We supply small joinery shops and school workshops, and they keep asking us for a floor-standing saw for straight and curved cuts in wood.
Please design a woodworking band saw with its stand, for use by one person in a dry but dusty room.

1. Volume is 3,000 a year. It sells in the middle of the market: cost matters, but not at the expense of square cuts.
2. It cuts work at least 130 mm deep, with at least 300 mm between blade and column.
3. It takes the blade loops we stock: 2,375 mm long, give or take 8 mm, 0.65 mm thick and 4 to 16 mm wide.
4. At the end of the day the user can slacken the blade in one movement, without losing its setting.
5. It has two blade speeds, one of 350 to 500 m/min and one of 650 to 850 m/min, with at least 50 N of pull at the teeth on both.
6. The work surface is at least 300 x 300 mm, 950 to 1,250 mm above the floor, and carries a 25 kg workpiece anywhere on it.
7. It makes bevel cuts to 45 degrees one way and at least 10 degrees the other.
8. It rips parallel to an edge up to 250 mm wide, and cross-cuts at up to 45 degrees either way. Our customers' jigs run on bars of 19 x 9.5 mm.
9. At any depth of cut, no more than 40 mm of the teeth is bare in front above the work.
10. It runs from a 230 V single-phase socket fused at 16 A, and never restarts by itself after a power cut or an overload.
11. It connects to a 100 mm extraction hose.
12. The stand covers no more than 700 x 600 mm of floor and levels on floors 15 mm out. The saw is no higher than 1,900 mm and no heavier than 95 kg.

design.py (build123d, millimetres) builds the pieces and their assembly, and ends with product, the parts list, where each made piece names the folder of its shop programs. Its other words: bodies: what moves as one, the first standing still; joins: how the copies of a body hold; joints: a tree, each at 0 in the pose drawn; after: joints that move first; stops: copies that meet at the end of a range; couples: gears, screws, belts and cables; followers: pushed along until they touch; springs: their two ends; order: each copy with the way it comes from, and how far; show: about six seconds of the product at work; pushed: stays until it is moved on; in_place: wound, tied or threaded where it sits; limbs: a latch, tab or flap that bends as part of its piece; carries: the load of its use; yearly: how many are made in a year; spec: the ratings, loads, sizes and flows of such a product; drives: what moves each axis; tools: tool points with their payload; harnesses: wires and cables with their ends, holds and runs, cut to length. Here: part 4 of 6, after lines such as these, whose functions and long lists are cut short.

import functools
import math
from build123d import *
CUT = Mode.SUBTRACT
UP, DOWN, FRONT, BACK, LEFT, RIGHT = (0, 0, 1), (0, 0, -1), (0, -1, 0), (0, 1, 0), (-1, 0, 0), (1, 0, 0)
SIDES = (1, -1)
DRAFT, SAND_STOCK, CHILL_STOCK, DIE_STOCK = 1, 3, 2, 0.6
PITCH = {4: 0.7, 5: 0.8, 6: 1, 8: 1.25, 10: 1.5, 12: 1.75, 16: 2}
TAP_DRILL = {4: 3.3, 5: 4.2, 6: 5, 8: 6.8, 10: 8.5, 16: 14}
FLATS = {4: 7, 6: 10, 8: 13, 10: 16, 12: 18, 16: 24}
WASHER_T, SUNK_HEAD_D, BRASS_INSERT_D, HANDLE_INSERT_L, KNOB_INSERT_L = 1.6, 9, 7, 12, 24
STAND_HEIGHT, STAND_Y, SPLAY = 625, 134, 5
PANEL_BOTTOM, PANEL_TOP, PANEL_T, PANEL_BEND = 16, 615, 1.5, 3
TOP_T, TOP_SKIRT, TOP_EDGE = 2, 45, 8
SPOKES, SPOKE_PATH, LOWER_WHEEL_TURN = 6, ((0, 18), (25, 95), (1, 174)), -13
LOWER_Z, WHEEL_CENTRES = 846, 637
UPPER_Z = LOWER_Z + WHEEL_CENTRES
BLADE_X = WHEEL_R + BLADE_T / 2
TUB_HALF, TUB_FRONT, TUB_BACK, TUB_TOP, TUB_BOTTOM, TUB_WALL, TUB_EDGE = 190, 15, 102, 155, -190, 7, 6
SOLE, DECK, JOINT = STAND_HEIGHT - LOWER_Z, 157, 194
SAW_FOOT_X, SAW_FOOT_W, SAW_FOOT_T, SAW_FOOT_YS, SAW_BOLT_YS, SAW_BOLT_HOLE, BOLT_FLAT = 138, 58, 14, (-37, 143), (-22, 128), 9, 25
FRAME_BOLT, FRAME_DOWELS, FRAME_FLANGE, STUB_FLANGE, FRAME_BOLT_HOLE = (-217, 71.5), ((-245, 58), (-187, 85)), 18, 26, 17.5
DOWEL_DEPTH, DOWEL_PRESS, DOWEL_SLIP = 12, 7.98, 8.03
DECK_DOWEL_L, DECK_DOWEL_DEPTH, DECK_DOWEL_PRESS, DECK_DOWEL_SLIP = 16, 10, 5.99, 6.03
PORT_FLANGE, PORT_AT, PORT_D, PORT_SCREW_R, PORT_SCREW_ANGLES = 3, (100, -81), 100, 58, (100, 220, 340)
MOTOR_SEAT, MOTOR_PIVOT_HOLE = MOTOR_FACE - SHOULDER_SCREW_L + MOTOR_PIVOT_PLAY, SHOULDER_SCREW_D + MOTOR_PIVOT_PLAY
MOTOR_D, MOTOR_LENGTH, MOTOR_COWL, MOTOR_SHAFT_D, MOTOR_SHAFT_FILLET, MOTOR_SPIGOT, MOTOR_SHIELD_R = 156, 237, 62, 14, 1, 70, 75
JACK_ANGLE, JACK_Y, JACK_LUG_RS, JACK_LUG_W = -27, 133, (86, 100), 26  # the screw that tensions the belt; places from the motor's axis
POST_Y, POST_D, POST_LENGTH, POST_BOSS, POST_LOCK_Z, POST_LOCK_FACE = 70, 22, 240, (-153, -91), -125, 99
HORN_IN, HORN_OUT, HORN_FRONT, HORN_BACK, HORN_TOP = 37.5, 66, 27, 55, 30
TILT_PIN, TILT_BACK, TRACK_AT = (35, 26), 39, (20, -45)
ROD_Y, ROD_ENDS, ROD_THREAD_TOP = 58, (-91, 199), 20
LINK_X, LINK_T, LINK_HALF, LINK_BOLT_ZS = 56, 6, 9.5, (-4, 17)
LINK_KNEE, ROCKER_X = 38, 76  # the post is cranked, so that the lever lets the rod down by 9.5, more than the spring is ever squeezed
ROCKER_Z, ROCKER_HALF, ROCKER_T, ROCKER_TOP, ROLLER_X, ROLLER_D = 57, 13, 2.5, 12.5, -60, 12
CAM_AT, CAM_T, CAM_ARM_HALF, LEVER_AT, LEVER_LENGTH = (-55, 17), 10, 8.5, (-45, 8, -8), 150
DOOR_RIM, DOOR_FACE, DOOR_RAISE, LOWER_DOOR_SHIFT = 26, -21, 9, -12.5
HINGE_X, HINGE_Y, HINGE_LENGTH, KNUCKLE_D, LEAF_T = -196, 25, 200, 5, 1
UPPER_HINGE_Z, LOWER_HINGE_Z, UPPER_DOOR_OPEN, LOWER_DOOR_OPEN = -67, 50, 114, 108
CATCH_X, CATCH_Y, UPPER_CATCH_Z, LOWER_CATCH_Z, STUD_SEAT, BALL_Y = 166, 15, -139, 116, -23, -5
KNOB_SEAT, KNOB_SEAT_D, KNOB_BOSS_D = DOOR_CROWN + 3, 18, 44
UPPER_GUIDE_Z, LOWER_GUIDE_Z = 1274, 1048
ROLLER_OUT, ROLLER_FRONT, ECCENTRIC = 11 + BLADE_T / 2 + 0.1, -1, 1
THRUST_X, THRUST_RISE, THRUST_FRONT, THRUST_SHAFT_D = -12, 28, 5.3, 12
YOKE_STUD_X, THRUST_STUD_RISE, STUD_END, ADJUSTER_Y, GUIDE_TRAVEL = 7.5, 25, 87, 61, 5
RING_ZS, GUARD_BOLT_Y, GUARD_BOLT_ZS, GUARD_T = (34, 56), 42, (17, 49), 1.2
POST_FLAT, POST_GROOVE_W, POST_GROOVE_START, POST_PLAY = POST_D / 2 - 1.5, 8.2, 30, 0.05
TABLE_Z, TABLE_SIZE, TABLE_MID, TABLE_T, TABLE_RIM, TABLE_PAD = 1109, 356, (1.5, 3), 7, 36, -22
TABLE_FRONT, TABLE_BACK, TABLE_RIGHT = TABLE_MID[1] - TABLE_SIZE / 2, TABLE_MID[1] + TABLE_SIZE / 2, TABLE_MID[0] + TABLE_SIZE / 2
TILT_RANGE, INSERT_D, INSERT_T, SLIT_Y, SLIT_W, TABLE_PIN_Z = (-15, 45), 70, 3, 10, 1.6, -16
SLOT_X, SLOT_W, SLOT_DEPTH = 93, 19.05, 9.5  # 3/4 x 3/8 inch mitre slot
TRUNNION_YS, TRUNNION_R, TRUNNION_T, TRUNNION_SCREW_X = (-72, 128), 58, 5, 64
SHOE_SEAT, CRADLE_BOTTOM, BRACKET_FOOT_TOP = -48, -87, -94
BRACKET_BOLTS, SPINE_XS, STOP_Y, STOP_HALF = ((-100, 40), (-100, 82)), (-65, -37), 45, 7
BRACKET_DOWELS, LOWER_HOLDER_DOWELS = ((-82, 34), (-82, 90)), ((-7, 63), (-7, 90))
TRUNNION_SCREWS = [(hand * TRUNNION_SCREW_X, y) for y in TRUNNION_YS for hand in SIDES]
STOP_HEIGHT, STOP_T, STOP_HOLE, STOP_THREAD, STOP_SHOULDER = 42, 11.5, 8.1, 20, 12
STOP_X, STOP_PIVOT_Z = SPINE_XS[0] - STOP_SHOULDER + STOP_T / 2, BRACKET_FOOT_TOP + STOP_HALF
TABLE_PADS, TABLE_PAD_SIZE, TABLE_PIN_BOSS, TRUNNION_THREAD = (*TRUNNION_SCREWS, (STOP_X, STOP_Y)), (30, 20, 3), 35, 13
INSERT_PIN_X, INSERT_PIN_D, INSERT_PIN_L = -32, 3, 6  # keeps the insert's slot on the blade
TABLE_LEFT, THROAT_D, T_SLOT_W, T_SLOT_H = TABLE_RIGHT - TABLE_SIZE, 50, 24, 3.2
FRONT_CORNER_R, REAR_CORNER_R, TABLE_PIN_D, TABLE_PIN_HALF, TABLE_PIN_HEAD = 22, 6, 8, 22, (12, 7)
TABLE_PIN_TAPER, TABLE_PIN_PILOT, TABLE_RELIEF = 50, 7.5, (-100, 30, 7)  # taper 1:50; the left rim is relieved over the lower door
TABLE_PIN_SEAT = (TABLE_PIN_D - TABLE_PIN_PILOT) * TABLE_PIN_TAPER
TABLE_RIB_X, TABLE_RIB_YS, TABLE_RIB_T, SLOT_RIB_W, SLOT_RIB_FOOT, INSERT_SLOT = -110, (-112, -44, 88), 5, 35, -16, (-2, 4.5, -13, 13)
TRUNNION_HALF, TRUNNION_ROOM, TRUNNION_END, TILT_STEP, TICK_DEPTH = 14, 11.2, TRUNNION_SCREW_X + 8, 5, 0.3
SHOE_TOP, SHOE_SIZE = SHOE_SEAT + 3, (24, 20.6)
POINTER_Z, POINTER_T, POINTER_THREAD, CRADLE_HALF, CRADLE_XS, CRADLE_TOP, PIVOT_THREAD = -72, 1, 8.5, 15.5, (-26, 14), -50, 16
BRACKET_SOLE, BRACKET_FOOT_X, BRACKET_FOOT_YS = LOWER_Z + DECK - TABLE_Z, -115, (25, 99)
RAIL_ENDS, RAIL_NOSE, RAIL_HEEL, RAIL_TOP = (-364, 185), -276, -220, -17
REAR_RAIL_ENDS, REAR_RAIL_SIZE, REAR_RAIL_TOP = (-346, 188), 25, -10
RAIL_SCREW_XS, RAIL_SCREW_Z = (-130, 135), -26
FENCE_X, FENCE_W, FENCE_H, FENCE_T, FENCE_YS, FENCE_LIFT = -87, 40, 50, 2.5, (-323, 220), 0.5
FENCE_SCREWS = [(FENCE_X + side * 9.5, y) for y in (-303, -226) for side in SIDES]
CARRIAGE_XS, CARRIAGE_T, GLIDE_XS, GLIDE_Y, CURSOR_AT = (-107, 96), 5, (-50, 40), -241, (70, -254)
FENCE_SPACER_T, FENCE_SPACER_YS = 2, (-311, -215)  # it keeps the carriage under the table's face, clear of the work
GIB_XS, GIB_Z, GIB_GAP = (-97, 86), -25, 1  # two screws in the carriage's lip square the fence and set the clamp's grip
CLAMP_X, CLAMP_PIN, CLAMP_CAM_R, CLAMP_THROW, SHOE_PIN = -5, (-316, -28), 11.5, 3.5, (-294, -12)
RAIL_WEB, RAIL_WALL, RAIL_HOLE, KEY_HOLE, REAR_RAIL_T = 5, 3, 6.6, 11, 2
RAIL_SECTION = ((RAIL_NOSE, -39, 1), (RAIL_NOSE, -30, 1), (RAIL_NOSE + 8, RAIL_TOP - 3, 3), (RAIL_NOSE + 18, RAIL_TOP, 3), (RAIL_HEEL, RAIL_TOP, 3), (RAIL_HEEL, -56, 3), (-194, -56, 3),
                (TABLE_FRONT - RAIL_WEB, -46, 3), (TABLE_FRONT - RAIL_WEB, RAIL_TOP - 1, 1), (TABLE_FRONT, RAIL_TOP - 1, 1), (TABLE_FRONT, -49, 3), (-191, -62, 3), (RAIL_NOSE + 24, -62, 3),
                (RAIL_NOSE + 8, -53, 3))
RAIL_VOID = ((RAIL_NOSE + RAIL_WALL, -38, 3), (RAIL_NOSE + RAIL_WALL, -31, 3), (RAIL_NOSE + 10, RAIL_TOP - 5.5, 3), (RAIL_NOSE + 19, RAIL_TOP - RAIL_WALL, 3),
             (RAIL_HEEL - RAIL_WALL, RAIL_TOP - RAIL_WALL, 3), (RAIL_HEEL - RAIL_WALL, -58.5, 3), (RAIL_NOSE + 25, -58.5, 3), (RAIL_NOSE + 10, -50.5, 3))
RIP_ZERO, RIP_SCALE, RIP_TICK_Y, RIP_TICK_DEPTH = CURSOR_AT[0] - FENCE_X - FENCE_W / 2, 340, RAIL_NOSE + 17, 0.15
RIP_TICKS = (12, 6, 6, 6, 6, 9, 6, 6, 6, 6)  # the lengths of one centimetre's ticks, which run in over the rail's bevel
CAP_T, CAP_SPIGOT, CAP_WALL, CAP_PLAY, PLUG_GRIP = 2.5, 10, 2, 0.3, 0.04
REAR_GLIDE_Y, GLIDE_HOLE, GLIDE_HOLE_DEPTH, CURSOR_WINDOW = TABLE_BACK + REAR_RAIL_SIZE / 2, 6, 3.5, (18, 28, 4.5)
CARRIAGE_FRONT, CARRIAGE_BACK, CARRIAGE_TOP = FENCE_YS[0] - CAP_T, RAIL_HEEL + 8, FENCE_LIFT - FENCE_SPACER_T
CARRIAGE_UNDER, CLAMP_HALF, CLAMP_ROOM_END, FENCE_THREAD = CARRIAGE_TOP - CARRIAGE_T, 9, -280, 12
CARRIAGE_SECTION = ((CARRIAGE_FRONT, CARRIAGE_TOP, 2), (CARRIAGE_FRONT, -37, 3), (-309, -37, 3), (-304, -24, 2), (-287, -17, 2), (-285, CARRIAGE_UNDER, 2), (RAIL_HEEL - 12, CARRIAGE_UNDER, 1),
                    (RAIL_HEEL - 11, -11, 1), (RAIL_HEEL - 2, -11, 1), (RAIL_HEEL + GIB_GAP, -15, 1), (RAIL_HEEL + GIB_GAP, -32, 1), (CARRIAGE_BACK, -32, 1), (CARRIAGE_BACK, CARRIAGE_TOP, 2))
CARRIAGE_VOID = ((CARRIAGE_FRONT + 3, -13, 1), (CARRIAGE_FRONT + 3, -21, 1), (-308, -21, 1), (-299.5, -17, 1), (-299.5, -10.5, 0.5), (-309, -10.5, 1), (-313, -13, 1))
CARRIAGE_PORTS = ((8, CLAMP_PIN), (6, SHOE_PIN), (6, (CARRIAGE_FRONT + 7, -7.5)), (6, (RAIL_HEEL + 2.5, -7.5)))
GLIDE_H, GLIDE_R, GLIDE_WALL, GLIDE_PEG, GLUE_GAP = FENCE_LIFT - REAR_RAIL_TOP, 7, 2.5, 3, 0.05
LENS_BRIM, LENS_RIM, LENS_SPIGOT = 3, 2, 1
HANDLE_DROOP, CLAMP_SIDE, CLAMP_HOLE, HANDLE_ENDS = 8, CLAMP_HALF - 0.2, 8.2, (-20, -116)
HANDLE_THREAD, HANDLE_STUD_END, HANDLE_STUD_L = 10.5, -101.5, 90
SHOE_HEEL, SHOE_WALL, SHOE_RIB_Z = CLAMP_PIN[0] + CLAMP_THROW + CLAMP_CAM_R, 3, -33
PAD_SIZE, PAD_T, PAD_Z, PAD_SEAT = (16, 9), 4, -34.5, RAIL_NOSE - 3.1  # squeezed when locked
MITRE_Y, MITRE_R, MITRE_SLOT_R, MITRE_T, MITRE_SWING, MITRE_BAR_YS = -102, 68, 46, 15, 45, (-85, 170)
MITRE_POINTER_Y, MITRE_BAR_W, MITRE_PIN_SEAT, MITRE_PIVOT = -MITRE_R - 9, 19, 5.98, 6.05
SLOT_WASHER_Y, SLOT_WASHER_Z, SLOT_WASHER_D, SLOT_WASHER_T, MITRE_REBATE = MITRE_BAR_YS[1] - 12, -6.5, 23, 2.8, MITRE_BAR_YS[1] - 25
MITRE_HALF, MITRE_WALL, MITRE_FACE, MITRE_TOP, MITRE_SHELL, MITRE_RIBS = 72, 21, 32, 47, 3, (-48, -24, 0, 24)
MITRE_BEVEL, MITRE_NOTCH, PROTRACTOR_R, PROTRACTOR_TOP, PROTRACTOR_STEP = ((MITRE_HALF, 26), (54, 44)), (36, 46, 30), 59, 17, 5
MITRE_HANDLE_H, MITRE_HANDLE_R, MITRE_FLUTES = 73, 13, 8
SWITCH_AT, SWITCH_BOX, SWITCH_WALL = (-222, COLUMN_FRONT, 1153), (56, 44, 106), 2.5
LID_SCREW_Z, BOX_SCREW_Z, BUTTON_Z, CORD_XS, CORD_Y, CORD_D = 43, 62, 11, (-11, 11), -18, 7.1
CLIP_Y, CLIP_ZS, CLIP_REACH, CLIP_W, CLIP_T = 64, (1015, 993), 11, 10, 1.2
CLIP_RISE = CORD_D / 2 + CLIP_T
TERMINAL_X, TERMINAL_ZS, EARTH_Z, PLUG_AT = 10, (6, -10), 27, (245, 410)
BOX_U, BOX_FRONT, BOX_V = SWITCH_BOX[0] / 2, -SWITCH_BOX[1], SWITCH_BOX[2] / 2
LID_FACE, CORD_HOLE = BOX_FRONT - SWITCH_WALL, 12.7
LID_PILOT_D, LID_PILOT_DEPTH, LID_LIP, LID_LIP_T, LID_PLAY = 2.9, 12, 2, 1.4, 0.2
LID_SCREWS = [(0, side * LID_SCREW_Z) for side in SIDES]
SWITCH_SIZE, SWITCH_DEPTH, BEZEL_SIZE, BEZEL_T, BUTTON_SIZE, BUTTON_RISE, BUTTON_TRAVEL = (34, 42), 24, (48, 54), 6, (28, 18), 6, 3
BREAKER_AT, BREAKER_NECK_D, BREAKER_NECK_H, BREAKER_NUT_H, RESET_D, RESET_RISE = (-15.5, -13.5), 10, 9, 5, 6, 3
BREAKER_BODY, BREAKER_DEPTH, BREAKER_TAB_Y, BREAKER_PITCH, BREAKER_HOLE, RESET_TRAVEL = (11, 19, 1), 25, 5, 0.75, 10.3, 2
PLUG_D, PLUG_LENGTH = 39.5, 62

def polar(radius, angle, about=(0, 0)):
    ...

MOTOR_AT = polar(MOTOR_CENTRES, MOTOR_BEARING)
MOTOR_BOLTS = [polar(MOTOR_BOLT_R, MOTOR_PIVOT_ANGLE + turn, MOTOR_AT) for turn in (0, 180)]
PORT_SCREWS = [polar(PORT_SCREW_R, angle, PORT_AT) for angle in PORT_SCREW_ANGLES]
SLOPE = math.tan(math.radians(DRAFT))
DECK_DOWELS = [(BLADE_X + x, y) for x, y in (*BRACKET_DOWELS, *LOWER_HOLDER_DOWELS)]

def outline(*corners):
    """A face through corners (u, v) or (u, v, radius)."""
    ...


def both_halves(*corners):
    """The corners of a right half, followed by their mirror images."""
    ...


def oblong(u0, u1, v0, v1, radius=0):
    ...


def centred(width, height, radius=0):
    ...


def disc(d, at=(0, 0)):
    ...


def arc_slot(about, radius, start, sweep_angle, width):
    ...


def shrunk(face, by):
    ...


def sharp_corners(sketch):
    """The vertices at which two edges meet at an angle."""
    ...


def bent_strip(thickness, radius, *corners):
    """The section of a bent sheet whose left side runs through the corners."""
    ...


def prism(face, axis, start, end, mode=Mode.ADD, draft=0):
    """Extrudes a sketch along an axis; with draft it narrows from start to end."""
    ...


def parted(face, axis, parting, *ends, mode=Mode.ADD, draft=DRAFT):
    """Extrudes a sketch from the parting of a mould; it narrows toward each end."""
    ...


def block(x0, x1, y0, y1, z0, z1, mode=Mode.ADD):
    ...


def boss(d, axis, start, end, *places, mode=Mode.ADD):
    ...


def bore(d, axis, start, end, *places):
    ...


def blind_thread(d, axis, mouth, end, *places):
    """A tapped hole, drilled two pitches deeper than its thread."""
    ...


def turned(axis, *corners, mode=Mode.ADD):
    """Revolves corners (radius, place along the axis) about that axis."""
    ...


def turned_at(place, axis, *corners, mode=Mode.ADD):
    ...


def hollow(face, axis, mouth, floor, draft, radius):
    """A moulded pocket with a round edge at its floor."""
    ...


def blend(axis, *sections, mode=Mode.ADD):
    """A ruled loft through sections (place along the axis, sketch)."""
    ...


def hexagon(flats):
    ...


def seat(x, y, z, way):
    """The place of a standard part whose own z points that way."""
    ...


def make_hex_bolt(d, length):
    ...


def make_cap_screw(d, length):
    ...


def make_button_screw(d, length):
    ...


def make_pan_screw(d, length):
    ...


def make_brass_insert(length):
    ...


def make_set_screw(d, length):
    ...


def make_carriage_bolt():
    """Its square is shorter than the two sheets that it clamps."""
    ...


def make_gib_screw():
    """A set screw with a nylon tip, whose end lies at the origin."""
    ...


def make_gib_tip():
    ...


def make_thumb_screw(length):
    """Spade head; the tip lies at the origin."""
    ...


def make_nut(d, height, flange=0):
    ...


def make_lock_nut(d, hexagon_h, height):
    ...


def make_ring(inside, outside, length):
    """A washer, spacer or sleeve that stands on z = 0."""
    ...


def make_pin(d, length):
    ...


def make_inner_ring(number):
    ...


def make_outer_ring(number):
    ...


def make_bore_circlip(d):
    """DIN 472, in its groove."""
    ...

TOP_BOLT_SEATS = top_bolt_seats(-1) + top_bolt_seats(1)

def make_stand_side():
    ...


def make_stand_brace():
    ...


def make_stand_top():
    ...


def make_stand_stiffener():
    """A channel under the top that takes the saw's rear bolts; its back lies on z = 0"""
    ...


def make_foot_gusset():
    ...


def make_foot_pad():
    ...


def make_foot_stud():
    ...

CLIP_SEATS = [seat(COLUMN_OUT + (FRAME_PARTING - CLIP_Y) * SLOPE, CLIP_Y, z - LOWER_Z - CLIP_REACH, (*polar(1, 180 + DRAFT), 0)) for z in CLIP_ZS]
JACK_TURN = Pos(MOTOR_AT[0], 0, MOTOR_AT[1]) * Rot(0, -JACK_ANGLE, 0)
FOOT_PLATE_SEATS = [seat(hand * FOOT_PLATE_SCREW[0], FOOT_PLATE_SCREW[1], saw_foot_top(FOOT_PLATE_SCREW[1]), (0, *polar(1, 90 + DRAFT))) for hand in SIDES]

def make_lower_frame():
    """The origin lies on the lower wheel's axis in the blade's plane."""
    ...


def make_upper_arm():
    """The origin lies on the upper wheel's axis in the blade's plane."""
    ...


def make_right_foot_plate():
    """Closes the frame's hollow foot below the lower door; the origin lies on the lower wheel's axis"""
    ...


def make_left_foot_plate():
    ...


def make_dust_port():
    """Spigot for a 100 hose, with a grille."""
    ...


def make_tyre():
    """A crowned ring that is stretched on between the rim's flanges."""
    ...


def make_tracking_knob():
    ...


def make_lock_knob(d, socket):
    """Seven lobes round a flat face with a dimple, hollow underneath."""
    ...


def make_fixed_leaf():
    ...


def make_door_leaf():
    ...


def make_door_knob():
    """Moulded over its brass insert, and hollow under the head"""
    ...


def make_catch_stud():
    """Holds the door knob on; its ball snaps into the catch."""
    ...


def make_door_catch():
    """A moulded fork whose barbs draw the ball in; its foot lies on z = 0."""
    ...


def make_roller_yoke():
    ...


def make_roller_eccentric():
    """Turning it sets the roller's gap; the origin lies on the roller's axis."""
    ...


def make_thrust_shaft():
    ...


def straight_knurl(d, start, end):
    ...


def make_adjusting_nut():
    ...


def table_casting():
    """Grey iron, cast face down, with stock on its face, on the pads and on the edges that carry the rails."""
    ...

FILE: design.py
def make_table():
    with BuildPart() as table:
        add(table_casting())
        block(TABLE_LEFT, TABLE_RIGHT, TABLE_FRONT, TABLE_BACK, -TABLE_RIM, 0, Mode.INTERSECT)
        for place in TABLE_PADS:
            prism(Pos(place) * centred(*TABLE_PAD_SIZE), "z", TABLE_PAD - SAND_STOCK, TABLE_PAD, CUT)
        blind_thread(6, "z", TABLE_PAD, TABLE_PAD + TRUNNION_THREAD, *TRUNNION_SCREWS)
        # insert seat, blade slit with its pin, mitre T-slot
        bore(INSERT_D, "z", -INSERT_T, 0)
        bore(THROAT_D, "z", -TABLE_T, 0)
        bore(INSERT_PIN_D, "z", -TABLE_T, 0, (INSERT_PIN_X, 0))
        block(0, TABLE_RIGHT, SLIT_Y - SLIT_W / 2, SLIT_Y + SLIT_W / 2, -TABLE_RIM, 0, CUT)
        bore(TABLE_PIN_PILOT, "x", TABLE_RIGHT - TABLE_PIN_BOSS, TABLE_RIGHT, (SLIT_Y, TABLE_PIN_Z))
        turned_at((SLIT_Y, TABLE_PIN_Z), "x", (0, TABLE_RIGHT), (TABLE_PIN_D / 2, TABLE_RIGHT), (TABLE_PIN_PILOT / 2, TABLE_RIGHT - TABLE_PIN_SEAT), (0, TABLE_RIGHT - TABLE_PIN_SEAT), mode=CUT)
        block(SLOT_X - SLOT_W / 2, SLOT_X + SLOT_W / 2, TABLE_FRONT, TABLE_BACK, -SLOT_DEPTH, 0, CUT)
        block(SLOT_X - T_SLOT_W / 2, SLOT_X + T_SLOT_W / 2, TABLE_FRONT, TABLE_BACK, -SLOT_DEPTH, T_SLOT_H - SLOT_DEPTH, CUT)
        for y in (TABLE_FRONT, TABLE_BACK):
            bore(6, "y", y - 12, y + 12, *[(x, RAIL_SCREW_Z) for x in RAIL_SCREW_XS])
    return table.part


def make_table_insert():
    with BuildPart() as insert:
        boss(INSERT_D - 0.4, "z", -INSERT_T, 0)
        prism(oblong(-INSERT_D, INSERT_PIN_X + 1.8, -1.7, 1.7, 1.6), "z", -INSERT_T, 0, CUT)
        prism(oblong(*INSERT_SLOT, 1.5), "z", -INSERT_T, 0, CUT)
        block(0, INSERT_D, SLIT_Y - SLIT_W / 2, SLIT_Y + SLIT_W / 2, -INSERT_T, 0, CUT)
    return insert.part


def table_pin_blank():
    half, (head_d, head_h) = TABLE_PIN_HALF, TABLE_PIN_HEAD
    taper = [((TABLE_PIN_D + 0.01 + z / TABLE_PIN_TAPER) / 2, z) for z in (1 - half, half - head_h - 1)]
    with BuildPart() as pin:
        turned("z", (0, -half), (taper[0][0] - 0.5, -half), *taper, (head_d / 2, half - head_h), (head_d / 2, half, 2), (0, half))
    return pin.part


def make_table_pin():
    """A taper pin that keeps the table level across the blade's slit. It is pushed home by hand, and a twist of its head frees it for a change of blade."""
    with BuildPart() as pin:
        add(table_pin_blank())
        straight_knurl(TABLE_PIN_HEAD[0], TABLE_PIN_HALF - TABLE_PIN_HEAD[1], TABLE_PIN_HALF)
    return pin.part


def make_trunnion():
    """Its slot ends the tilt both ways"""
    inner, flange = TRUNNION_R - TRUNNION_T, TABLE_PAD - TRUNNION_T
    slot = ((5.05, 2 - inner), (5.4, -TRUNNION_R - 1))
    with BuildPart() as trunnion:
        boss(2 * TRUNNION_R, "y", -TRUNNION_HALF, TRUNNION_HALF)
        block(-TRUNNION_END, TRUNNION_END, -TRUNNION_HALF, TRUNNION_HALF, TABLE_PAD, TRUNNION_R, CUT)
        prism(outline(*both_halves((TRUNNION_END, TABLE_PAD), (TRUNNION_END - 0.2, flange, 1))), "y", -TRUNNION_HALF, TRUNNION_HALF)
        with BuildPart(mode=CUT):
            boss(2 * inner, "y", -TRUNNION_HALF, TRUNNION_HALF)
            prism(oblong(-TRUNNION_END, TRUNNION_END, -TRUNNION_ROOM, TRUNNION_ROOM), "z", TABLE_PAD, -TRUNNION_R, Mode.INTERSECT, 1.2)
        revolve(Rot(0, -TILT_RANGE[1], 0) * (Plane.YZ * outline(*both_halves(*slot))), Axis.Y, TILT_RANGE[1] - TILT_RANGE[0], mode=CUT)
        with BuildPart(mode=Mode.PRIVATE) as slot_end:
            turned("z", (0, slot[0][1]), *slot, (0, slot[1][1]))
        add([Rot(0, -angle, 0) * slot_end.part for angle in TILT_RANGE], mode=CUT)
        for hand in SIDES:
            prism(disc(6.9, (hand * TRUNNION_SCREW_X, 0)), "z", flange, TABLE_PAD, CUT, 2)
        with Locations(*[Rot(0, -angle, 0) * Pos(0, -TRUNNION_HALF, 3 - TRUNNION_R) for angle in range(TILT_RANGE[0], TILT_RANGE[1] + 1, TILT_STEP)]):
            Box(0.6, 2 * TICK_DEPTH, 6, mode=CUT)  # tilt scale
    return trunnion.part


def make_clamp_shoe():
    """Holds the lock bolt's head inside the trunnion"""
    with BuildPart() as shoe:
        prism(centred(*SHOE_SIZE, 2), "z", SHOE_TOP, -TRUNNION_R, draft=DRAFT)
        boss(2 * (TRUNNION_R - TRUNNION_T), "y", -TRUNNION_ROOM, TRUNNION_ROOM, mode=Mode.INTERSECT)
        prism(hexagon(FLATS[10] + 0.5), "z", SHOE_TOP, SHOE_SEAT, CUT, 3)
        prism(disc(10.9), "z", SHOE_SEAT, -TRUNNION_R, CUT, 2)
    return shoe.part


POINTER_SEAT = seat(0, TRUNNION_YS[0] - CRADLE_HALF - SPINE_XS[1] * SLOPE, POINTER_Z, FRONT) * Rot(0, DRAFT, 0)


def trunnion_bracket_casting():
    """Two cradles on a spine that passes left of the blade; parted on the spine's right side"""
    back, parting = SPINE_XS
    low, bottom, (root, tip) = BRACKET_FOOT_TOP - 2, CRADLE_BOTTOM - 2, CRADLE_XS
    with BuildPart() as casting:
        for y in TRUNNION_YS:
            prism(oblong(y - CRADLE_HALF, y + CRADLE_HALF, low, CRADLE_TOP), "x", parting, tip, draft=DRAFT)
        prism(outline((parting, low), (root, bottom - 1, 10), (tip, bottom), (tip, low)), "y", TABLE_FRONT, TABLE_BACK, CUT)
        prism(outline((-24, CRADLE_TOP), (-14, 4 - TRUNNION_R, 30), (tip, 3.4 - TRUNNION_R), (tip, CRADLE_TOP)), "y", TABLE_FRONT, TABLE_BACK, CUT)
        front, rear = (y + way * CRADLE_HALF for y, way in zip(TRUNNION_YS, (-1, 1)))
        prism(oblong(front, rear, low, -72), "x", parting, back, draft=DRAFT)
        for y in TRUNNION_YS:
            with BuildPart():
                prism(oblong(y - CRADLE_HALF, y + CRADLE_HALF, -80, CRADLE_TOP), "x", parting, back, draft=DRAFT)
                prism(outline((parting, CRADLE_TOP), (back, CRADLE_TOP), (back, -73)), "y", TABLE_FRONT, TABLE_BACK, CUT)
        prism(oblong(*BRACKET_FOOT_YS, BRACKET_SOLE - SAND_STOCK, BRACKET_FOOT_TOP + SAND_STOCK, 2), "x", parting, BRACKET_FOOT_X, draft=DRAFT)
    return casting.part


def make_trunnion_bracket():
    with BuildPart() as bracket:
        add(trunnion_bracket_casting())
        block(BRACKET_FOOT_X, SPINE_XS[1], *BRACKET_FOOT_YS, BRACKET_SOLE - SAND_STOCK, BRACKET_SOLE, CUT)
        block(BRACKET_FOOT_X, SPINE_XS[0], *BRACKET_FOOT_YS, BRACKET_FOOT_TOP, BRACKET_FOOT_TOP + SAND_STOCK, CUT)
        for y in TRUNNION_YS:
            block(*CRADLE_XS, y - CRADLE_HALF, y + CRADLE_HALF, BRACKET_SOLE, CRADLE_BOTTOM, CUT)
            bore(2 * TRUNNION_R, "y", y - CRADLE_HALF, y + CRADLE_HALF)
            bore(10.2, "z", CRADLE_BOTTOM, CRADLE_TOP, (0, y))
        bore(9, "z", BRACKET_SOLE, BRACKET_FOOT_TOP, *BRACKET_BOLTS)
        bore(DECK_DOWEL_SLIP, "z", BRACKET_SOLE, BRACKET_FOOT_TOP, *BRACKET_DOWELS)
        blind_thread(6, "x", SPINE_XS[0], SPINE_XS[0] + PIVOT_THREAD, (STOP_Y, STOP_PIVOT_Z))
        with Locations(POINTER_SEAT):
            Hole(2, POINTER_THREAD)
            Hole(TAP_DRILL[4] / 2, POINTER_THREAD + 2 * PITCH[4])
    return bracket.part


def make_tilt_pointer():
    with BuildPart() as pointer:
        prism(outline(*both_halves((5, -6, 2), (5, 6), (0.5, 16))), "z", 0, POINTER_T)
        bore(4.5, "z", 0, POINTER_T)
    return pointer.part


def stop_outline():
    return outline((-STOP_HALF, -STOP_HALF), (STOP_HALF, -STOP_HALF, STOP_HALF), (STOP_HALF, STOP_HEIGHT), (-STOP_HALF, STOP_HEIGHT))


def make_table_stop():
    """Stands square on the bracket's foot and folds back for tilting toward the column"""
    with BuildPart() as stop:
        prism(stop_outline(), "x", -STOP_T / 2, STOP_T / 2)
        bore(STOP_HOLE, "x", -STOP_T, STOP_T)
        blind_thread(6, "z", STOP_HEIGHT, STOP_HEIGHT - STOP_THREAD)
    return stop.part

# Rip fence and mitre gauge

def make_front_rail():
    side = RIP_TICK_DEPTH * math.sqrt(2)
    with BuildPart() as rail:
        prism(outline(*RAIL_SECTION), "x", *RAIL_ENDS)
        prism(outline(*RAIL_VOID), "x", *RAIL_ENDS, CUT)
        bore(RAIL_HOLE, "y", TABLE_FRONT - RAIL_WEB, TABLE_FRONT, *[(x, RAIL_SCREW_Z) for x in RAIL_SCREW_XS])
        for length in set(RIP_TICKS):
            with Locations(*[(RIP_ZERO - width, RIP_TICK_Y + length / 2, RAIL_TOP) for width in range(RIP_SCALE) if RIP_TICKS[width % 10] == length]):
                Box(side, length, side, rotation=(0, 45, 0), mode=CUT)  # rip width scale
    return rail.part


def make_right_rail_cap():
    void = outline(*RAIL_VOID)
    with BuildPart() as cap:
        prism(outline(*RAIL_SECTION), "x", 0, CAP_T, draft=DRAFT)
        prism(shrunk(void, CAP_PLAY), "x", 0, -CAP_SPIGOT, draft=DRAFT / 2)
        prism(shrunk(void, CAP_PLAY + CAP_WALL), "x", -CAP_SPIGOT, 0, CUT, DRAFT)
        bore(5, "x", CAP_T - 0.5, CAP_T, tuple(void.center())[:2])
    return cap.part


def make_left_rail_cap():
    with BuildPart() as cap:
        add(make_right_rail_cap())
        mirror(about=Plane.YZ, mode=Mode.REPLACE)
    return cap.part


def make_rear_rail():
    y = TABLE_BACK + REAR_RAIL_SIZE
    edges, screws = (TABLE_BACK, y, REAR_RAIL_TOP - REAR_RAIL_SIZE, REAR_RAIL_TOP), [(x, RAIL_SCREW_Z) for x in RAIL_SCREW_XS]
    with BuildPart() as rail:
        prism(oblong(*edges, 1), "x", *REAR_RAIL_ENDS)
        prism(shrunk(oblong(*edges), REAR_RAIL_T), "x", *REAR_RAIL_ENDS, CUT)
        bore(RAIL_HOLE, "y", TABLE_BACK, y, *screws)
        bore(KEY_HOLE, "y", y - REAR_RAIL_T, y, *screws)
    return rail.part


def make_tube_plug(width, height, wall):
    section = lambda inset, radius=0: centred(width - 2 * inset, height - 2 * inset, radius)
    with BuildPart() as plug:
        prism(section(0, 1), "z", 0, CAP_T)
        prism(section(wall - PLUG_GRIP, 1), "z", -CAP_SPIGOT, 0)  # its ribs, pressed flat
        prism(section(wall + CAP_WALL), "z", -CAP_SPIGOT, 0, CUT)
        bore(4, "z", CAP_T - 0.5, CAP_T)
    return plug.part


def make_fence():
    edges, screws = (-FENCE_W / 2, FENCE_W / 2, 0, FENCE_H), [(x - FENCE_X, y) for x, y in FENCE_SCREWS]
    with BuildPart() as fence:
        prism(oblong(*edges, 1), "y", *FENCE_YS)
        prism(shrunk(oblong(*edges), FENCE_T), "y", *FENCE_YS, CUT)
        bore(RAIL_HOLE, "z", 0, FENCE_T, *screws)
        bore(KEY_HOLE, "z", FENCE_H - FENCE_T, FENCE_H, *screws)
        bore(GLIDE_HOLE, "z", 0, FENCE_T, (0, REAR_GLIDE_Y))
    return fence.part


def make_fence_carriage():
    with BuildPart() as carriage:
        prism(outline(*CARRIAGE_SECTION), "x", *CARRIAGE_XS)
        prism(outline(*CARRIAGE_VOID), "x", *CARRIAGE_XS, CUT)
        for d, place in CARRIAGE_PORTS:
            bore(d, "x", *CARRIAGE_XS, place)
        block(CLAMP_X - CLAMP_HALF, CLAMP_X + CLAMP_HALF, CARRIAGE_FRONT, CLAMP_ROOM_END, -40, CARRIAGE_UNDER, CUT)  # room for cam and shoe
        bore(6, "z", CARRIAGE_TOP - FENCE_THREAD, CARRIAGE_TOP, *FENCE_SCREWS)
        bore(8, "y", RAIL_HEEL, CARRIAGE_BACK, *[(x, GIB_Z) for x in GIB_XS])
        bore(GLIDE_HOLE, "z", CARRIAGE_UNDER, CARRIAGE_UNDER + GLIDE_HOLE_DEPTH, *[(x, GLIDE_Y) for x in GLIDE_XS])
        prism(Pos(CURSOR_AT) * centred(*CURSOR_WINDOW), "z", CARRIAGE_UNDER, CARRIAGE_TOP, CUT)
    return carriage.part


def make_fence_spacer():
    with BuildPart() as spacer:
        prism(oblong(-FENCE_W / 2, FENCE_W / 2, *FENCE_SPACER_YS, 2), "z", -FENCE_SPACER_T, 0)
        bore(RAIL_HOLE, "z", -FENCE_SPACER_T, 0, *[(x - FENCE_X, y) for x, y in FENCE_SCREWS])
    return spacer.part


def make_fence_glide():
    """Cored from below; its peg is glued in"""
    peg, tip, roof, inner = GLIDE_HOLE / 2 - GLUE_GAP, GLIDE_H + GLIDE_PEG, GLIDE_H - GLIDE_WALL, GLIDE_R - GLIDE_WALL
    with BuildPart() as glide:
        turned("z", (inner - 0.2, 0), (GLIDE_R - 0.2, 0, 0.5), (GLIDE_R, GLIDE_H), (peg, GLIDE_H), (peg, tip - 0.5), (peg - 0.4, tip), (0, tip), (0, tip - GLIDE_WALL), (1.1, tip - GLIDE_WALL), (1.2, roof),
               (inner - 0.4, roof, 1))
    return glide.part


def make_cursor_lens():
    """Glued into the carriage's window from below, where the work can't touch it."""
    window = centred(*CURSOR_WINDOW)
    with BuildPart() as lens:
        prism(shrunk(window, GLUE_GAP), "z", 0, LENS_SPIGOT, draft=DRAFT)
        prism(shrunk(window, -LENS_BRIM), "z", 0, -LENS_RIM, draft=DRAFT)
        with Locations((0, 0, -LENS_RIM)):
            Box(0.35, CURSOR_WINDOW[1] - 2, 0.35, rotation=(0, 45, 0), mode=CUT)  # hair line
    return lens.part


def fence_cam_casting():
    r = CLAMP_CAM_R
    with BuildPart() as casting:
        prism(Rot(0, 0, -HANDLE_DROOP) * Pos(CLAMP_THROW, 0) * outline((-r, -r, r - 0.5), (r, -r, 1), (r, r, r - 0.5), (-r, r, r - 0.5)), "x", -CLAMP_SIDE, CLAMP_SIDE)
        boss(16, "y", HANDLE_ENDS[0], 0)
    return casting.part


def make_fence_cam():
    """Drawn locked, its square heel flat on the shoe; the origin lies on its pin."""
    with BuildPart() as cam:
        add(fence_cam_casting())
        bore(CLAMP_HOLE, "x", -CLAMP_SIDE, CLAMP_SIDE)
        blind_thread(8, "y", HANDLE_ENDS[0], HANDLE_ENDS[0] + HANDLE_THREAD)
    return cam.part


def make_fence_handle():
    """Moulded over its stud."""
    root, tip = HANDLE_ENDS
    with BuildPart() as handle:
        turned("y", (4, root), (8.5, root - 0.1, 1), (9.5, -34), (13.5, -70, 120), (13, tip + 1, 8), (0, tip), (0, HANDLE_STUD_END), (4, HANDLE_STUD_END))
    return handle.part


def make_fence_shoe():
    """Hangs on a pin between the cam and the rail's nose."""
    (y, z), pad = SHOE_PIN, PAD_SEAT
    side = outline((SHOE_HEEL, z + 5, 4), (SHOE_HEEL, -50, 4), (pad - 4, -50, 4), (pad, -40, 4), (pad, -29, 4), (y + 6, z - 2.5, 4), (y + 5.5, z + 5, 4))
    with BuildSketch() as pockets:  # cored from both sides, with a rib between cam and pad
        add(shrunk(side, SHOE_WALL))
        add([oblong(SHOE_HEEL, pad, z - 6, z + 5), oblong(SHOE_HEEL, pad, SHOE_RIB_Z - SHOE_WALL / 2, SHOE_RIB_Z + SHOE_WALL / 2)], mode=CUT)
    with BuildPart() as shoe:
        parted(side, "x", 0, -CLAMP_SIDE, CLAMP_SIDE, draft=DRAFT / 2)
        for hand in SIDES:
            for pocket in pockets.faces():
                prism(pocket, "x", hand * CLAMP_SIDE, hand * SHOE_WALL / 2, CUT, DRAFT)
            prism(disc(6.4, SHOE_PIN), "x", hand * CLAMP_SIDE, 0, CUT, 0.6)
    return shoe.part


def make_fence_pad():
    with BuildPart() as pad:
        Box(*PAD_SIZE, PAD_T, align=(Align.CENTER, Align.CENTER, Align.MIN))
    return pad.part


def make_mitre_bar():
    """The origin lies on the head's pivot, in the table's face."""
    half = MITRE_BAR_W / 2
    with BuildPart() as bar:
        block(-half, half, *MITRE_BAR_YS, -SLOT_DEPTH, 0)
        block(-half, half, MITRE_REBATE, MITRE_BAR_YS[1], -SLOT_DEPTH, SLOT_WASHER_Z, CUT)
        bore(MITRE_PIN_SEAT, "z", -SLOT_DEPTH, 0)
        bore(6, "z", -SLOT_DEPTH, 0, (0, -MITRE_SLOT_R))
        bore(4, "z", -SLOT_DEPTH, 0, (0, MITRE_POINTER_Y), (0, SLOT_WASHER_Y))
    return bar.part


def make_slot_washer():
    """Keeps the mitre bar down in the T-slot"""
    r, head = SLOT_WASHER_D / 2, SUNK_HEAD_D / 2
    with BuildPart() as washer:
        turned("z", (head, 0), (r - 0.3, 0), (r, -0.3), (r, -SLOT_WASHER_T), (head / 2, -SLOT_WASHER_T), (head / 2, -head / 2))
    return washer.part


def mitre_slot(width):
    return arc_slot((0, 0), MITRE_SLOT_R, 270 - MITRE_SWING, 2 * MITRE_SWING, width)


def mitre_face():
    """The fence of the gauge, with a notch for the screw of a wooden facing."""
    (low, high), (left, right, floor) = MITRE_BEVEL, MITRE_NOTCH
    return outline((-MITRE_HALF, 0), (MITRE_HALF, 0), (low[0] - 0.5, low[1], 5), (*high, 1), (right + 0.3, high[1], 1), (right - 0.3, floor, 4.5), (left + 0.3, floor, 4.5), (left - 0.3, MITRE_TOP, 1),
                   (1 - MITRE_HALF, MITRE_TOP, 5))


def mitre_recesses():
    """The fields between the rim and the ribs behind the face."""
    with BuildSketch() as fields:
        add(mitre_face())
        offset(amount=-MITRE_SHELL)
        add([oblong(-MITRE_HALF, MITRE_HALF, 0, PROTRACTOR_TOP + 1), *[oblong(x - MITRE_SHELL / 2, x + MITRE_SHELL / 2, 0, MITRE_TOP) for x in MITRE_RIBS]], mode=CUT)
        fillet(sharp_corners(fields), 1.5)
    return fields.faces()


def mitre_head_casting():
    """Parted at its sole, with stock on its face; a slide cores the recesses."""
    with BuildSketch() as pocket:  # cored from below
        Circle(MITRE_R - MITRE_SHELL)
        add(oblong(-MITRE_HALF, MITRE_HALF, MITRE_FACE - MITRE_SHELL, MITRE_R), mode=CUT)
        add(shrunk(oblong(-MITRE_HALF, MITRE_HALF, MITRE_WALL, MITRE_FACE), MITRE_SHELL))
        fillet(sharp_corners(pocket), 2)
        add([mitre_slot(13), disc(12)], mode=CUT)
    with BuildPart() as casting:
        turned("z", (0, 0), (MITRE_R, 0), (MITRE_R - 0.6, PROTRACTOR_TOP), (PROTRACTOR_R, PROTRACTOR_TOP), (PROTRACTOR_R - 2, MITRE_T), (0, MITRE_T))
        block(-MITRE_HALF, MITRE_HALF, MITRE_FACE - 1, MITRE_R, 0, PROTRACTOR_TOP, CUT)
        with BuildPart():
            prism(oblong(-MITRE_HALF - 1, MITRE_HALF + 1, MITRE_WALL, MITRE_FACE + 1), "z", 0, MITRE_TOP, draft=DRAFT)
            prism(mitre_face(), "y", 0, MITRE_R, Mode.INTERSECT)
        for field in mitre_recesses():
            hollow(field, "y", MITRE_WALL, MITRE_FACE - MITRE_SHELL, 3, 0.8)
        hollow(pocket.face(), "z", 0, MITRE_T - MITRE_SHELL, 3, 1)
        prism(mitre_slot(7.4), "z", 0, MITRE_T, CUT, 2)
        prism(disc(MITRE_PIVOT - DIE_STOCK), "z", 0, MITRE_T, CUT, 2)
        with Locations((0, 0, PROTRACTOR_TOP)), PolarLocations(MITRE_R - 4, 2 * MITRE_SWING // PROTRACTOR_STEP + 1, 270 - MITRE_SWING, 2 * MITRE_SWING, endpoint=True):
            Box(7, 0.5, 2 * TICK_DEPTH, mode=CUT)  # protractor
    return casting.part


def make_mitre_head():
    with BuildPart() as head:
        add(mitre_head_casting())
        block(-MITRE_HALF, MITRE_HALF, MITRE_FACE, MITRE_R, 0, MITRE_TOP, CUT)
        bore(MITRE_PIVOT, "z", 0, MITRE_T)
    return head.part


def make_mitre_handle():
    """Moulded over its brass insert, and cored through it"""
    socket = BRASS_INSERT_D / 2
    with BuildPart() as handle:
        turned("z", (socket, 0), (MITRE_HANDLE_R - 1.2, 0), (MITRE_HANDLE_R, MITRE_HANDLE_H, 2), (0, MITRE_HANDLE_H), (0, 58), (2.05, 58), (2.5, HANDLE_INSERT_L), (socket, HANDLE_INSERT_L))
        for k in range(MITRE_FLUTES):
            prism(disc(7.5, polar(MITRE_HANDLE_R + 1.9, 360 * k / MITRE_FLUTES)), "z", 0, MITRE_HANDLE_H, CUT, 0.7)
    return handle.part


def make_mitre_pointer():
    top = PROTRACTOR_TOP + 1 + POINTER_T
    with BuildPart() as pointer:
        prism(bent_strip(POINTER_T, POINTER_T, (-5, POINTER_T), (7, POINTER_T), (7, top), (13, top)), "x", -6.5, 6.5)
        bore(4.5, "z", 0, POINTER_T)
    return pointer.part


# Switch; the origin lies in the middle of the box's back

def box_outline(inset):
    return oblong(inset - BOX_U, BOX_U - inset, inset - BOX_V, BOX_V - inset, 6 - inset)


def make_switch_box():
    with BuildPart() as box:
        prism(box_outline(0), "y", 0, BOX_FRONT, draft=DRAFT / 2)
        prism(oblong(-10, 10, -BOX_SCREW_Z - 8, BOX_SCREW_Z + 8, 7), "y", 0, -SWITCH_WALL, draft=DRAFT)
        hollow(box_outline(SWITCH_WALL), "y", BOX_FRONT, -SWITCH_WALL, DRAFT / 2, 1)
        for place in LID_SCREWS:  # bosses, cored from behind
            prism(disc(8.4, place), "y", -1, BOX_FRONT, draft=0.7)
            prism(oblong(-1, 1, place[1], math.copysign(BOX_V - 1, place[1])), "y", -1, BOX_FRONT + LID_LIP + 0.5, draft=DRAFT / 2)
            prism(disc(5, place), "y", 0, BOX_FRONT + LID_PILOT_DEPTH + 2, CUT, 0.7)
            prism(disc(LID_PILOT_D, place), "y", BOX_FRONT, BOX_FRONT + LID_PILOT_DEPTH, CUT, 0.6)
        bore(5.5, "y", -SWITCH_WALL, 0, *[(0, side * BOX_SCREW_Z) for side in SIDES])
        prism(oblong(-19, 19, EARTH_Z - 18, EARTH_Z + 8, 5), "y", -SWITCH_WALL, 0, CUT)  # the earth rings lie on the bare column
        bore(CORD_HOLE, "z", -BOX_V, 4 - BOX_V, *[(x, CORD_Y) for x in CORD_XS])
        bore(BREAKER_HOLE, "z", BOX_V - 4, BOX_V, BREAKER_AT)
    return box.part


def make_switch_lid():
    with BuildPart() as lid:
        prism(box_outline(0.4), "y", BOX_FRONT, LID_FACE, draft=DRAFT)
        prism(box_outline(SWITCH_WALL + LID_PLAY), "y", BOX_FRONT, BOX_FRONT + LID_LIP, draft=DRAFT)  # the lip places the lid and keeps sawdust out
        prism(box_outline(SWITCH_WALL + LID_PLAY + LID_LIP_T), "y", BOX_FRONT + LID_LIP, BOX_FRONT, CUT, DRAFT)
        prism(centred(*SWITCH_SIZE, 1), "y", LID_FACE, BOX_FRONT, CUT)
        bore(3.8, "y", LID_FACE, BOX_FRONT, *LID_SCREWS)
    return lid.part


def make_switch():
    face = LID_FACE - BEZEL_T
    with BuildPart() as switch:
        prism(centred(*BEZEL_SIZE, 3), "y", LID_FACE, face, draft=8)
        prism(centred(*SWITCH_SIZE, 1), "y", LID_FACE, LID_FACE + SWITCH_DEPTH)
        for side in SIDES:
            prism(outline((side * 16, BOX_FRONT), (side * 17.6, BOX_FRONT), (side * 16, BOX_FRONT + 10)), "z", -5, 5)  # barb
            prism(Pos(0, side * BUTTON_Z) * shrunk(centred(*BUTTON_SIZE, 3), -0.1), "y", face, face + 5 + BUTTON_TRAVEL, CUT)
    return switch.part


def make_button():
    with BuildPart() as button:
        prism(centred(*BUTTON_SIZE, 3), "y", -BUTTON_RISE, 5)
        fillet(button.faces().sort_by(Axis.Y)[0].edges(), 1.5)
    return button.part


def make_breaker():
    """Its shoulder lies on z = 0, under the box's roof."""
    with BuildPart() as breaker:
        prism(centred(*BREAKER_BODY), "z", -BREAKER_DEPTH, 0)
        boss(BREAKER_NECK_D, "z", 0, BREAKER_NECK_H)
        bore(RESET_D + 0.2, "z", 0, BREAKER_NECK_H)
    return breaker.part


def make_reset_button():
    return make_pin(RESET_D, BREAKER_NECK_H + RESET_RISE - RESET_TRAVEL)


def make_cord_bush():
    with BuildPart() as bush:
        turned("z", (CORD_D / 2, -8), (CORD_HOLE / 2 - 0.5, -8), (CORD_HOLE / 2 + 0.5, -2.9), (CORD_HOLE / 2, -2.9), (CORD_HOLE / 2, 0), (7.7, 0), (7, 6), (CORD_D / 2, 6))
    return bush.part


def make_cord_clip():
    """Its tab lies on z = 0 round the screw; the cord runs along y."""
    ends = (-CLIP_W / 2, CLIP_W / 2)
    with BuildPart() as clip:
        boss(CORD_D + 2 * CLIP_T, "y", *ends, (CLIP_REACH, CLIP_RISE))
        block(-6, CLIP_REACH, *ends, 0, 2 * CLIP_T)
        bore(CORD_D, "y", *ends, (CLIP_REACH, CLIP_RISE))
        bore(5.3, "z", 0, 2 * CLIP_T)
    return clip.part


def make_mains_plug():
    """CEE 7/7, its face on z = 0"""
    with BuildPart() as plug:
        boss(36.8, "z", 0, 17.5)
        for side in SIDES:
            block(side * 15.9, side * 20, -2.7, 2.7, 0, 17.5, CUT)
            block(-4.5, 4.5, side * 15.2, side * 20, 0, 17.5, CUT)
        bore(5.2, "z", 0, 16, (0, 10))
        blend("z", (17.5, disc(PLUG_D)), (21.5, disc(PLUG_D)), (38, disc(19)))
        blend("z", (38, disc(14)), (PLUG_LENGTH, disc(10)))
    return plug.part


def make_plug_contacts():
    with BuildPart() as contacts:
        boss(4.8, "z", -19, 0, *[(side * 9.5, 0) for side in SIDES])
        fillet(contacts.edges().group_by(Axis.Z)[0], 1.7)
        for side in SIDES:
            block(-2.5, 2.5, side * 15.2, side * 16, 1, 17.5)
    return contacts.part


# Places of the modules

STAND, LOWER, UPPER = Pos(0, STAND_Y, 0), Pos(0, 0, LOWER_Z), Pos(0, 0, UPPER_Z)
LOWER_WHEEL = LOWER * Rot(0, LOWER_WHEEL_TURN, 0)
MOTOR = LOWER * Pos(MOTOR_AT[0], 0, MOTOR_AT[1])
MOTOR_PIVOT, MOTOR_CLAMP = (LOWER * seat(x, MOTOR_SEAT, z, FRONT) for x, z in MOTOR_BOLTS)
JACK = LOWER * JACK_TURN * seat(MOTOR_SHIELD_R, JACK_Y, 0, RIGHT)
TABLE, SWITCH = Pos(BLADE_X, 0, TABLE_Z), Pos(SWITCH_AT)
BREAKER = SWITCH * Pos(*BREAKER_AT, BOX_V - SWITCH_WALL - (BREAKER_AT[1] + BREAKER_BODY[1] / 2 - BOX_FRONT) * SLOPE / 2)
BREAKER_NUT = SWITCH * Pos(*BREAKER_AT, BOX_V + (BREAKER_AT[1] + FLATS[10] / 2) * SLOPE / 2)
GIBS = [TABLE * seat(x, RAIL_HEEL, GIB_Z, BACK) for x in GIB_XS]
MITRE = TABLE * Pos(SLOT_X, MITRE_Y, 0)
SLOT_WASHER = MITRE * seat(0, SLOT_WASHER_Y, SLOT_WASHER_Z - SLOT_WASHER_T, DOWN)
FENCE = TABLE * Pos(FENCE_X, 0, FENCE_LIFT)
FENCE_LEVER = TABLE * Pos(CLAMP_X, *CLAMP_PIN) * Rot(HANDLE_DROOP, 0, 0)
UPPER_GUIDE, LOWER_GUIDE = Pos(BLADE_X, 0, UPPER_GUIDE_Z), Pos(BLADE_X, 0, LOWER_GUIDE_Z)
GUIDES = ((UPPER_GUIDE, 1), (LOWER_GUIDE, -1))
ROLLERS = [guide * Pos(hand * ROLLER_OUT, 0, 0) for guide, _ in GUIDES for hand in SIDES]
THRUSTS = [guide * Pos(THRUST_X, 0, way * THRUST_RISE) for guide, way in GUIDES]
ADJUSTERS = [guide * Pos(x, 0, z) for guide, way in GUIDES for x, z in ((YOKE_STUD_X, 0), (0, way * THRUST_STUD_RISE))]
CAM = UPPER * Pos(CAM_AT[0], HORN_BACK, CAM_AT[1])
LEVER = CAM * seat(*LEVER_AT, LEFT)
ROCKER_PINS = [UPPER * seat(x, ROD_Y, ROCKER_Z, BACK) for x in (ROCKER_X, ROLLER_X)]
HORN_BOLTS = [UPPER * seat(LINK_X, HORN_BACK + LINK_T, z, BACK) for z in LINK_BOLT_ZS]
TRACKING = UPPER * seat(TRACK_AT[0], TILT_BACK, TRACK_AT[1], BACK)
POST_LOCK = UPPER * seat(BLADE_X, POST_Y + POST_FLAT, POST_LOCK_Z, BACK)


def swung(angle):
    return Pos(HINGE_X, HINGE_Y, 0) * Rot(0, 0, -angle) * Pos(-HINGE_X, -HINGE_Y, 0)


LOWER_SHUT = LOWER * Pos(0, LOWER_DOOR_SHIFT, 0)
UPPER_DOOR, LOWER_DOOR = UPPER * swung(UPPER_DOOR_OPEN), LOWER_SHUT * swung(LOWER_DOOR_OPEN)
FIXED_LEAVES = [UPPER * Pos(HINGE_X, HINGE_Y, UPPER_HINGE_Z), LOWER_SHUT * Pos(HINGE_X, HINGE_Y, LOWER_HINGE_Z)]
DOOR_LEAVES = [door * Pos(HINGE_X, HINGE_Y, z) * Rot(0, 0, DRAFT / 2) for door, z in ((UPPER_DOOR, UPPER_HINGE_Z), (LOWER_DOOR, LOWER_HINGE_Z))]
DOOR_KNOBS = [door * seat(CATCH_X, KNOB_SEAT, z, FRONT) for door, z in ((UPPER_DOOR, UPPER_CATCH_Z), (LOWER_DOOR, LOWER_CATCH_Z))]
CATCHES = [UPPER * seat(CATCH_X, CATCH_Y, UPPER_CATCH_Z, FRONT), LOWER * seat(CATCH_X, CATCH_Y, LOWER_CATCH_Z, FRONT)]
CLIPS = [LOWER * place for place in CLIP_SEATS]
PLUG = seat(*PLUG_AT, PLUG_D / 2, LEFT)

if __name__ == "__main__":
    hex_bolt, cap_screw, button_screw, pan_screw, set_screw, nut, ring, pin, inner_ring, outer_ring, thumb_screw, tube_plug, lock_knob = map(functools.cache, (
        make_hex_bolt, make_cap_screw, make_button_screw, make_pan_screw, make_set_screw, make_nut, make_ring, make_pin, make_inner_ring, make_outer_ring, make_thumb_screw, make_tube_plug, make_lock_knob))
    stand_side, stand_brace, gusset, foot_pad, foot_stud, carriage_bolt = make_stand_side(), make_stand_brace(), make_foot_gusset(), make_foot_pad(), make_foot_stud(), make_carriage_bolt()
    tyre, fixed_leaf, door_leaf, door_knob, catch_stud, door_catch = make_tyre(), make_fixed_leaf(), make_door_leaf(), make_door_knob(), make_catch_stud(), make_door_catch()
    yoke, eccentric, thrust_shaft, adjusting_nut, knob_insert = make_roller_yoke(), make_roller_eccentric(), make_thrust_shaft(), make_adjusting_nut(), make_brass_insert(KNOB_INSERT_L)
    trunnion, clamp_shoe, glide, button, cord_bush, cord_clip = make_trunnion(), make_clamp_shoe(), make_fence_glide(), make_button(), make_cord_bush(), make_cord_clip()
    washer_6, washer_8, hub_circlip, housing_circlip = ring(6.4, 12, WASHER_T), ring(8.4, 16, WASHER_T), make_bore_circlip(35), make_bore_circlip(47)
    rocker_nut, door_nut = make_lock_nut(8, 6.8, 9.2), make_lock_nut(4, 3.2, 5)
    lobed_knob, gib_screw, gib_tip = make_tracking_knob(), make_gib_screw(), make_gib_tip()
    assembly = Compound(children=[
        LOWER * make_lower_frame(),  # Lower frame-1
        UPPER * make_upper_arm(),  # Upper arm-1
        *[LOWER * Pos(*at, JOINT - DOWEL_DEPTH + 1) * pin(8, 20) for at in FRAME_DOWELS],  # Frame dowel
        *[LOWER * Pos(*at, DECK - DECK_DOWEL_DEPTH + 1) * pin(6, DECK_DOWEL_L) for at in DECK_DOWELS],  # Deck dowel
        LOWER * Pos(*FRAME_BOLT, JOINT + FRAME_FLANGE) * ring(17, 30, 3),  # Frame washer-1
        LOWER * Pos(*FRAME_BOLT, JOINT + FRAME_FLANGE + 3) * hex_bolt(16, 50),  # Frame bolt-1
        LOWER * Pos(PORT_AT[0], TUB_BACK, PORT_AT[1]) * make_dust_port(),  # Dust port-1
        *[LOWER * seat(x, TUB_BACK + PORT_FLANGE, z, BACK) * pan_screw(5, 10) for x, z in PORT_SCREWS],  # Port screw
        LOWER * make_right_foot_plate(),  # Right foot plate-1
        LOWER * make_left_foot_plate(),  # Left foot plate-1
        *[LOWER * place * Pos(0, 0, GUARD_T) * pan_screw(5, 10) for place in FOOT_PLATE_SEATS],  # Foot plate screw

        *[STAND * Rot(0, 0, turn) * stand_side for turn in (0, 180)],  # Stand side
        *[STAND * Rot(0, 0, turn) * stand_brace for turn in (0, 180)],  # Stand brace
        STAND * make_stand_top(),  # Stand top-1
        Pos(0, SAW_BOLT_YS[1], STAND_HEIGHT - TOP_T) * make_stand_stiffener(),  # Stand stiffener-1
        *[STAND * place * carriage_bolt for place in TOP_BOLT_SEATS],  # Top bolt
        *[STAND * place * Pos(0, 0, -TOP_T - PANEL_T) * Rot(180, 0, 0) * nut(6, 6, 14) for place in TOP_BOLT_SEATS],  # Top nut
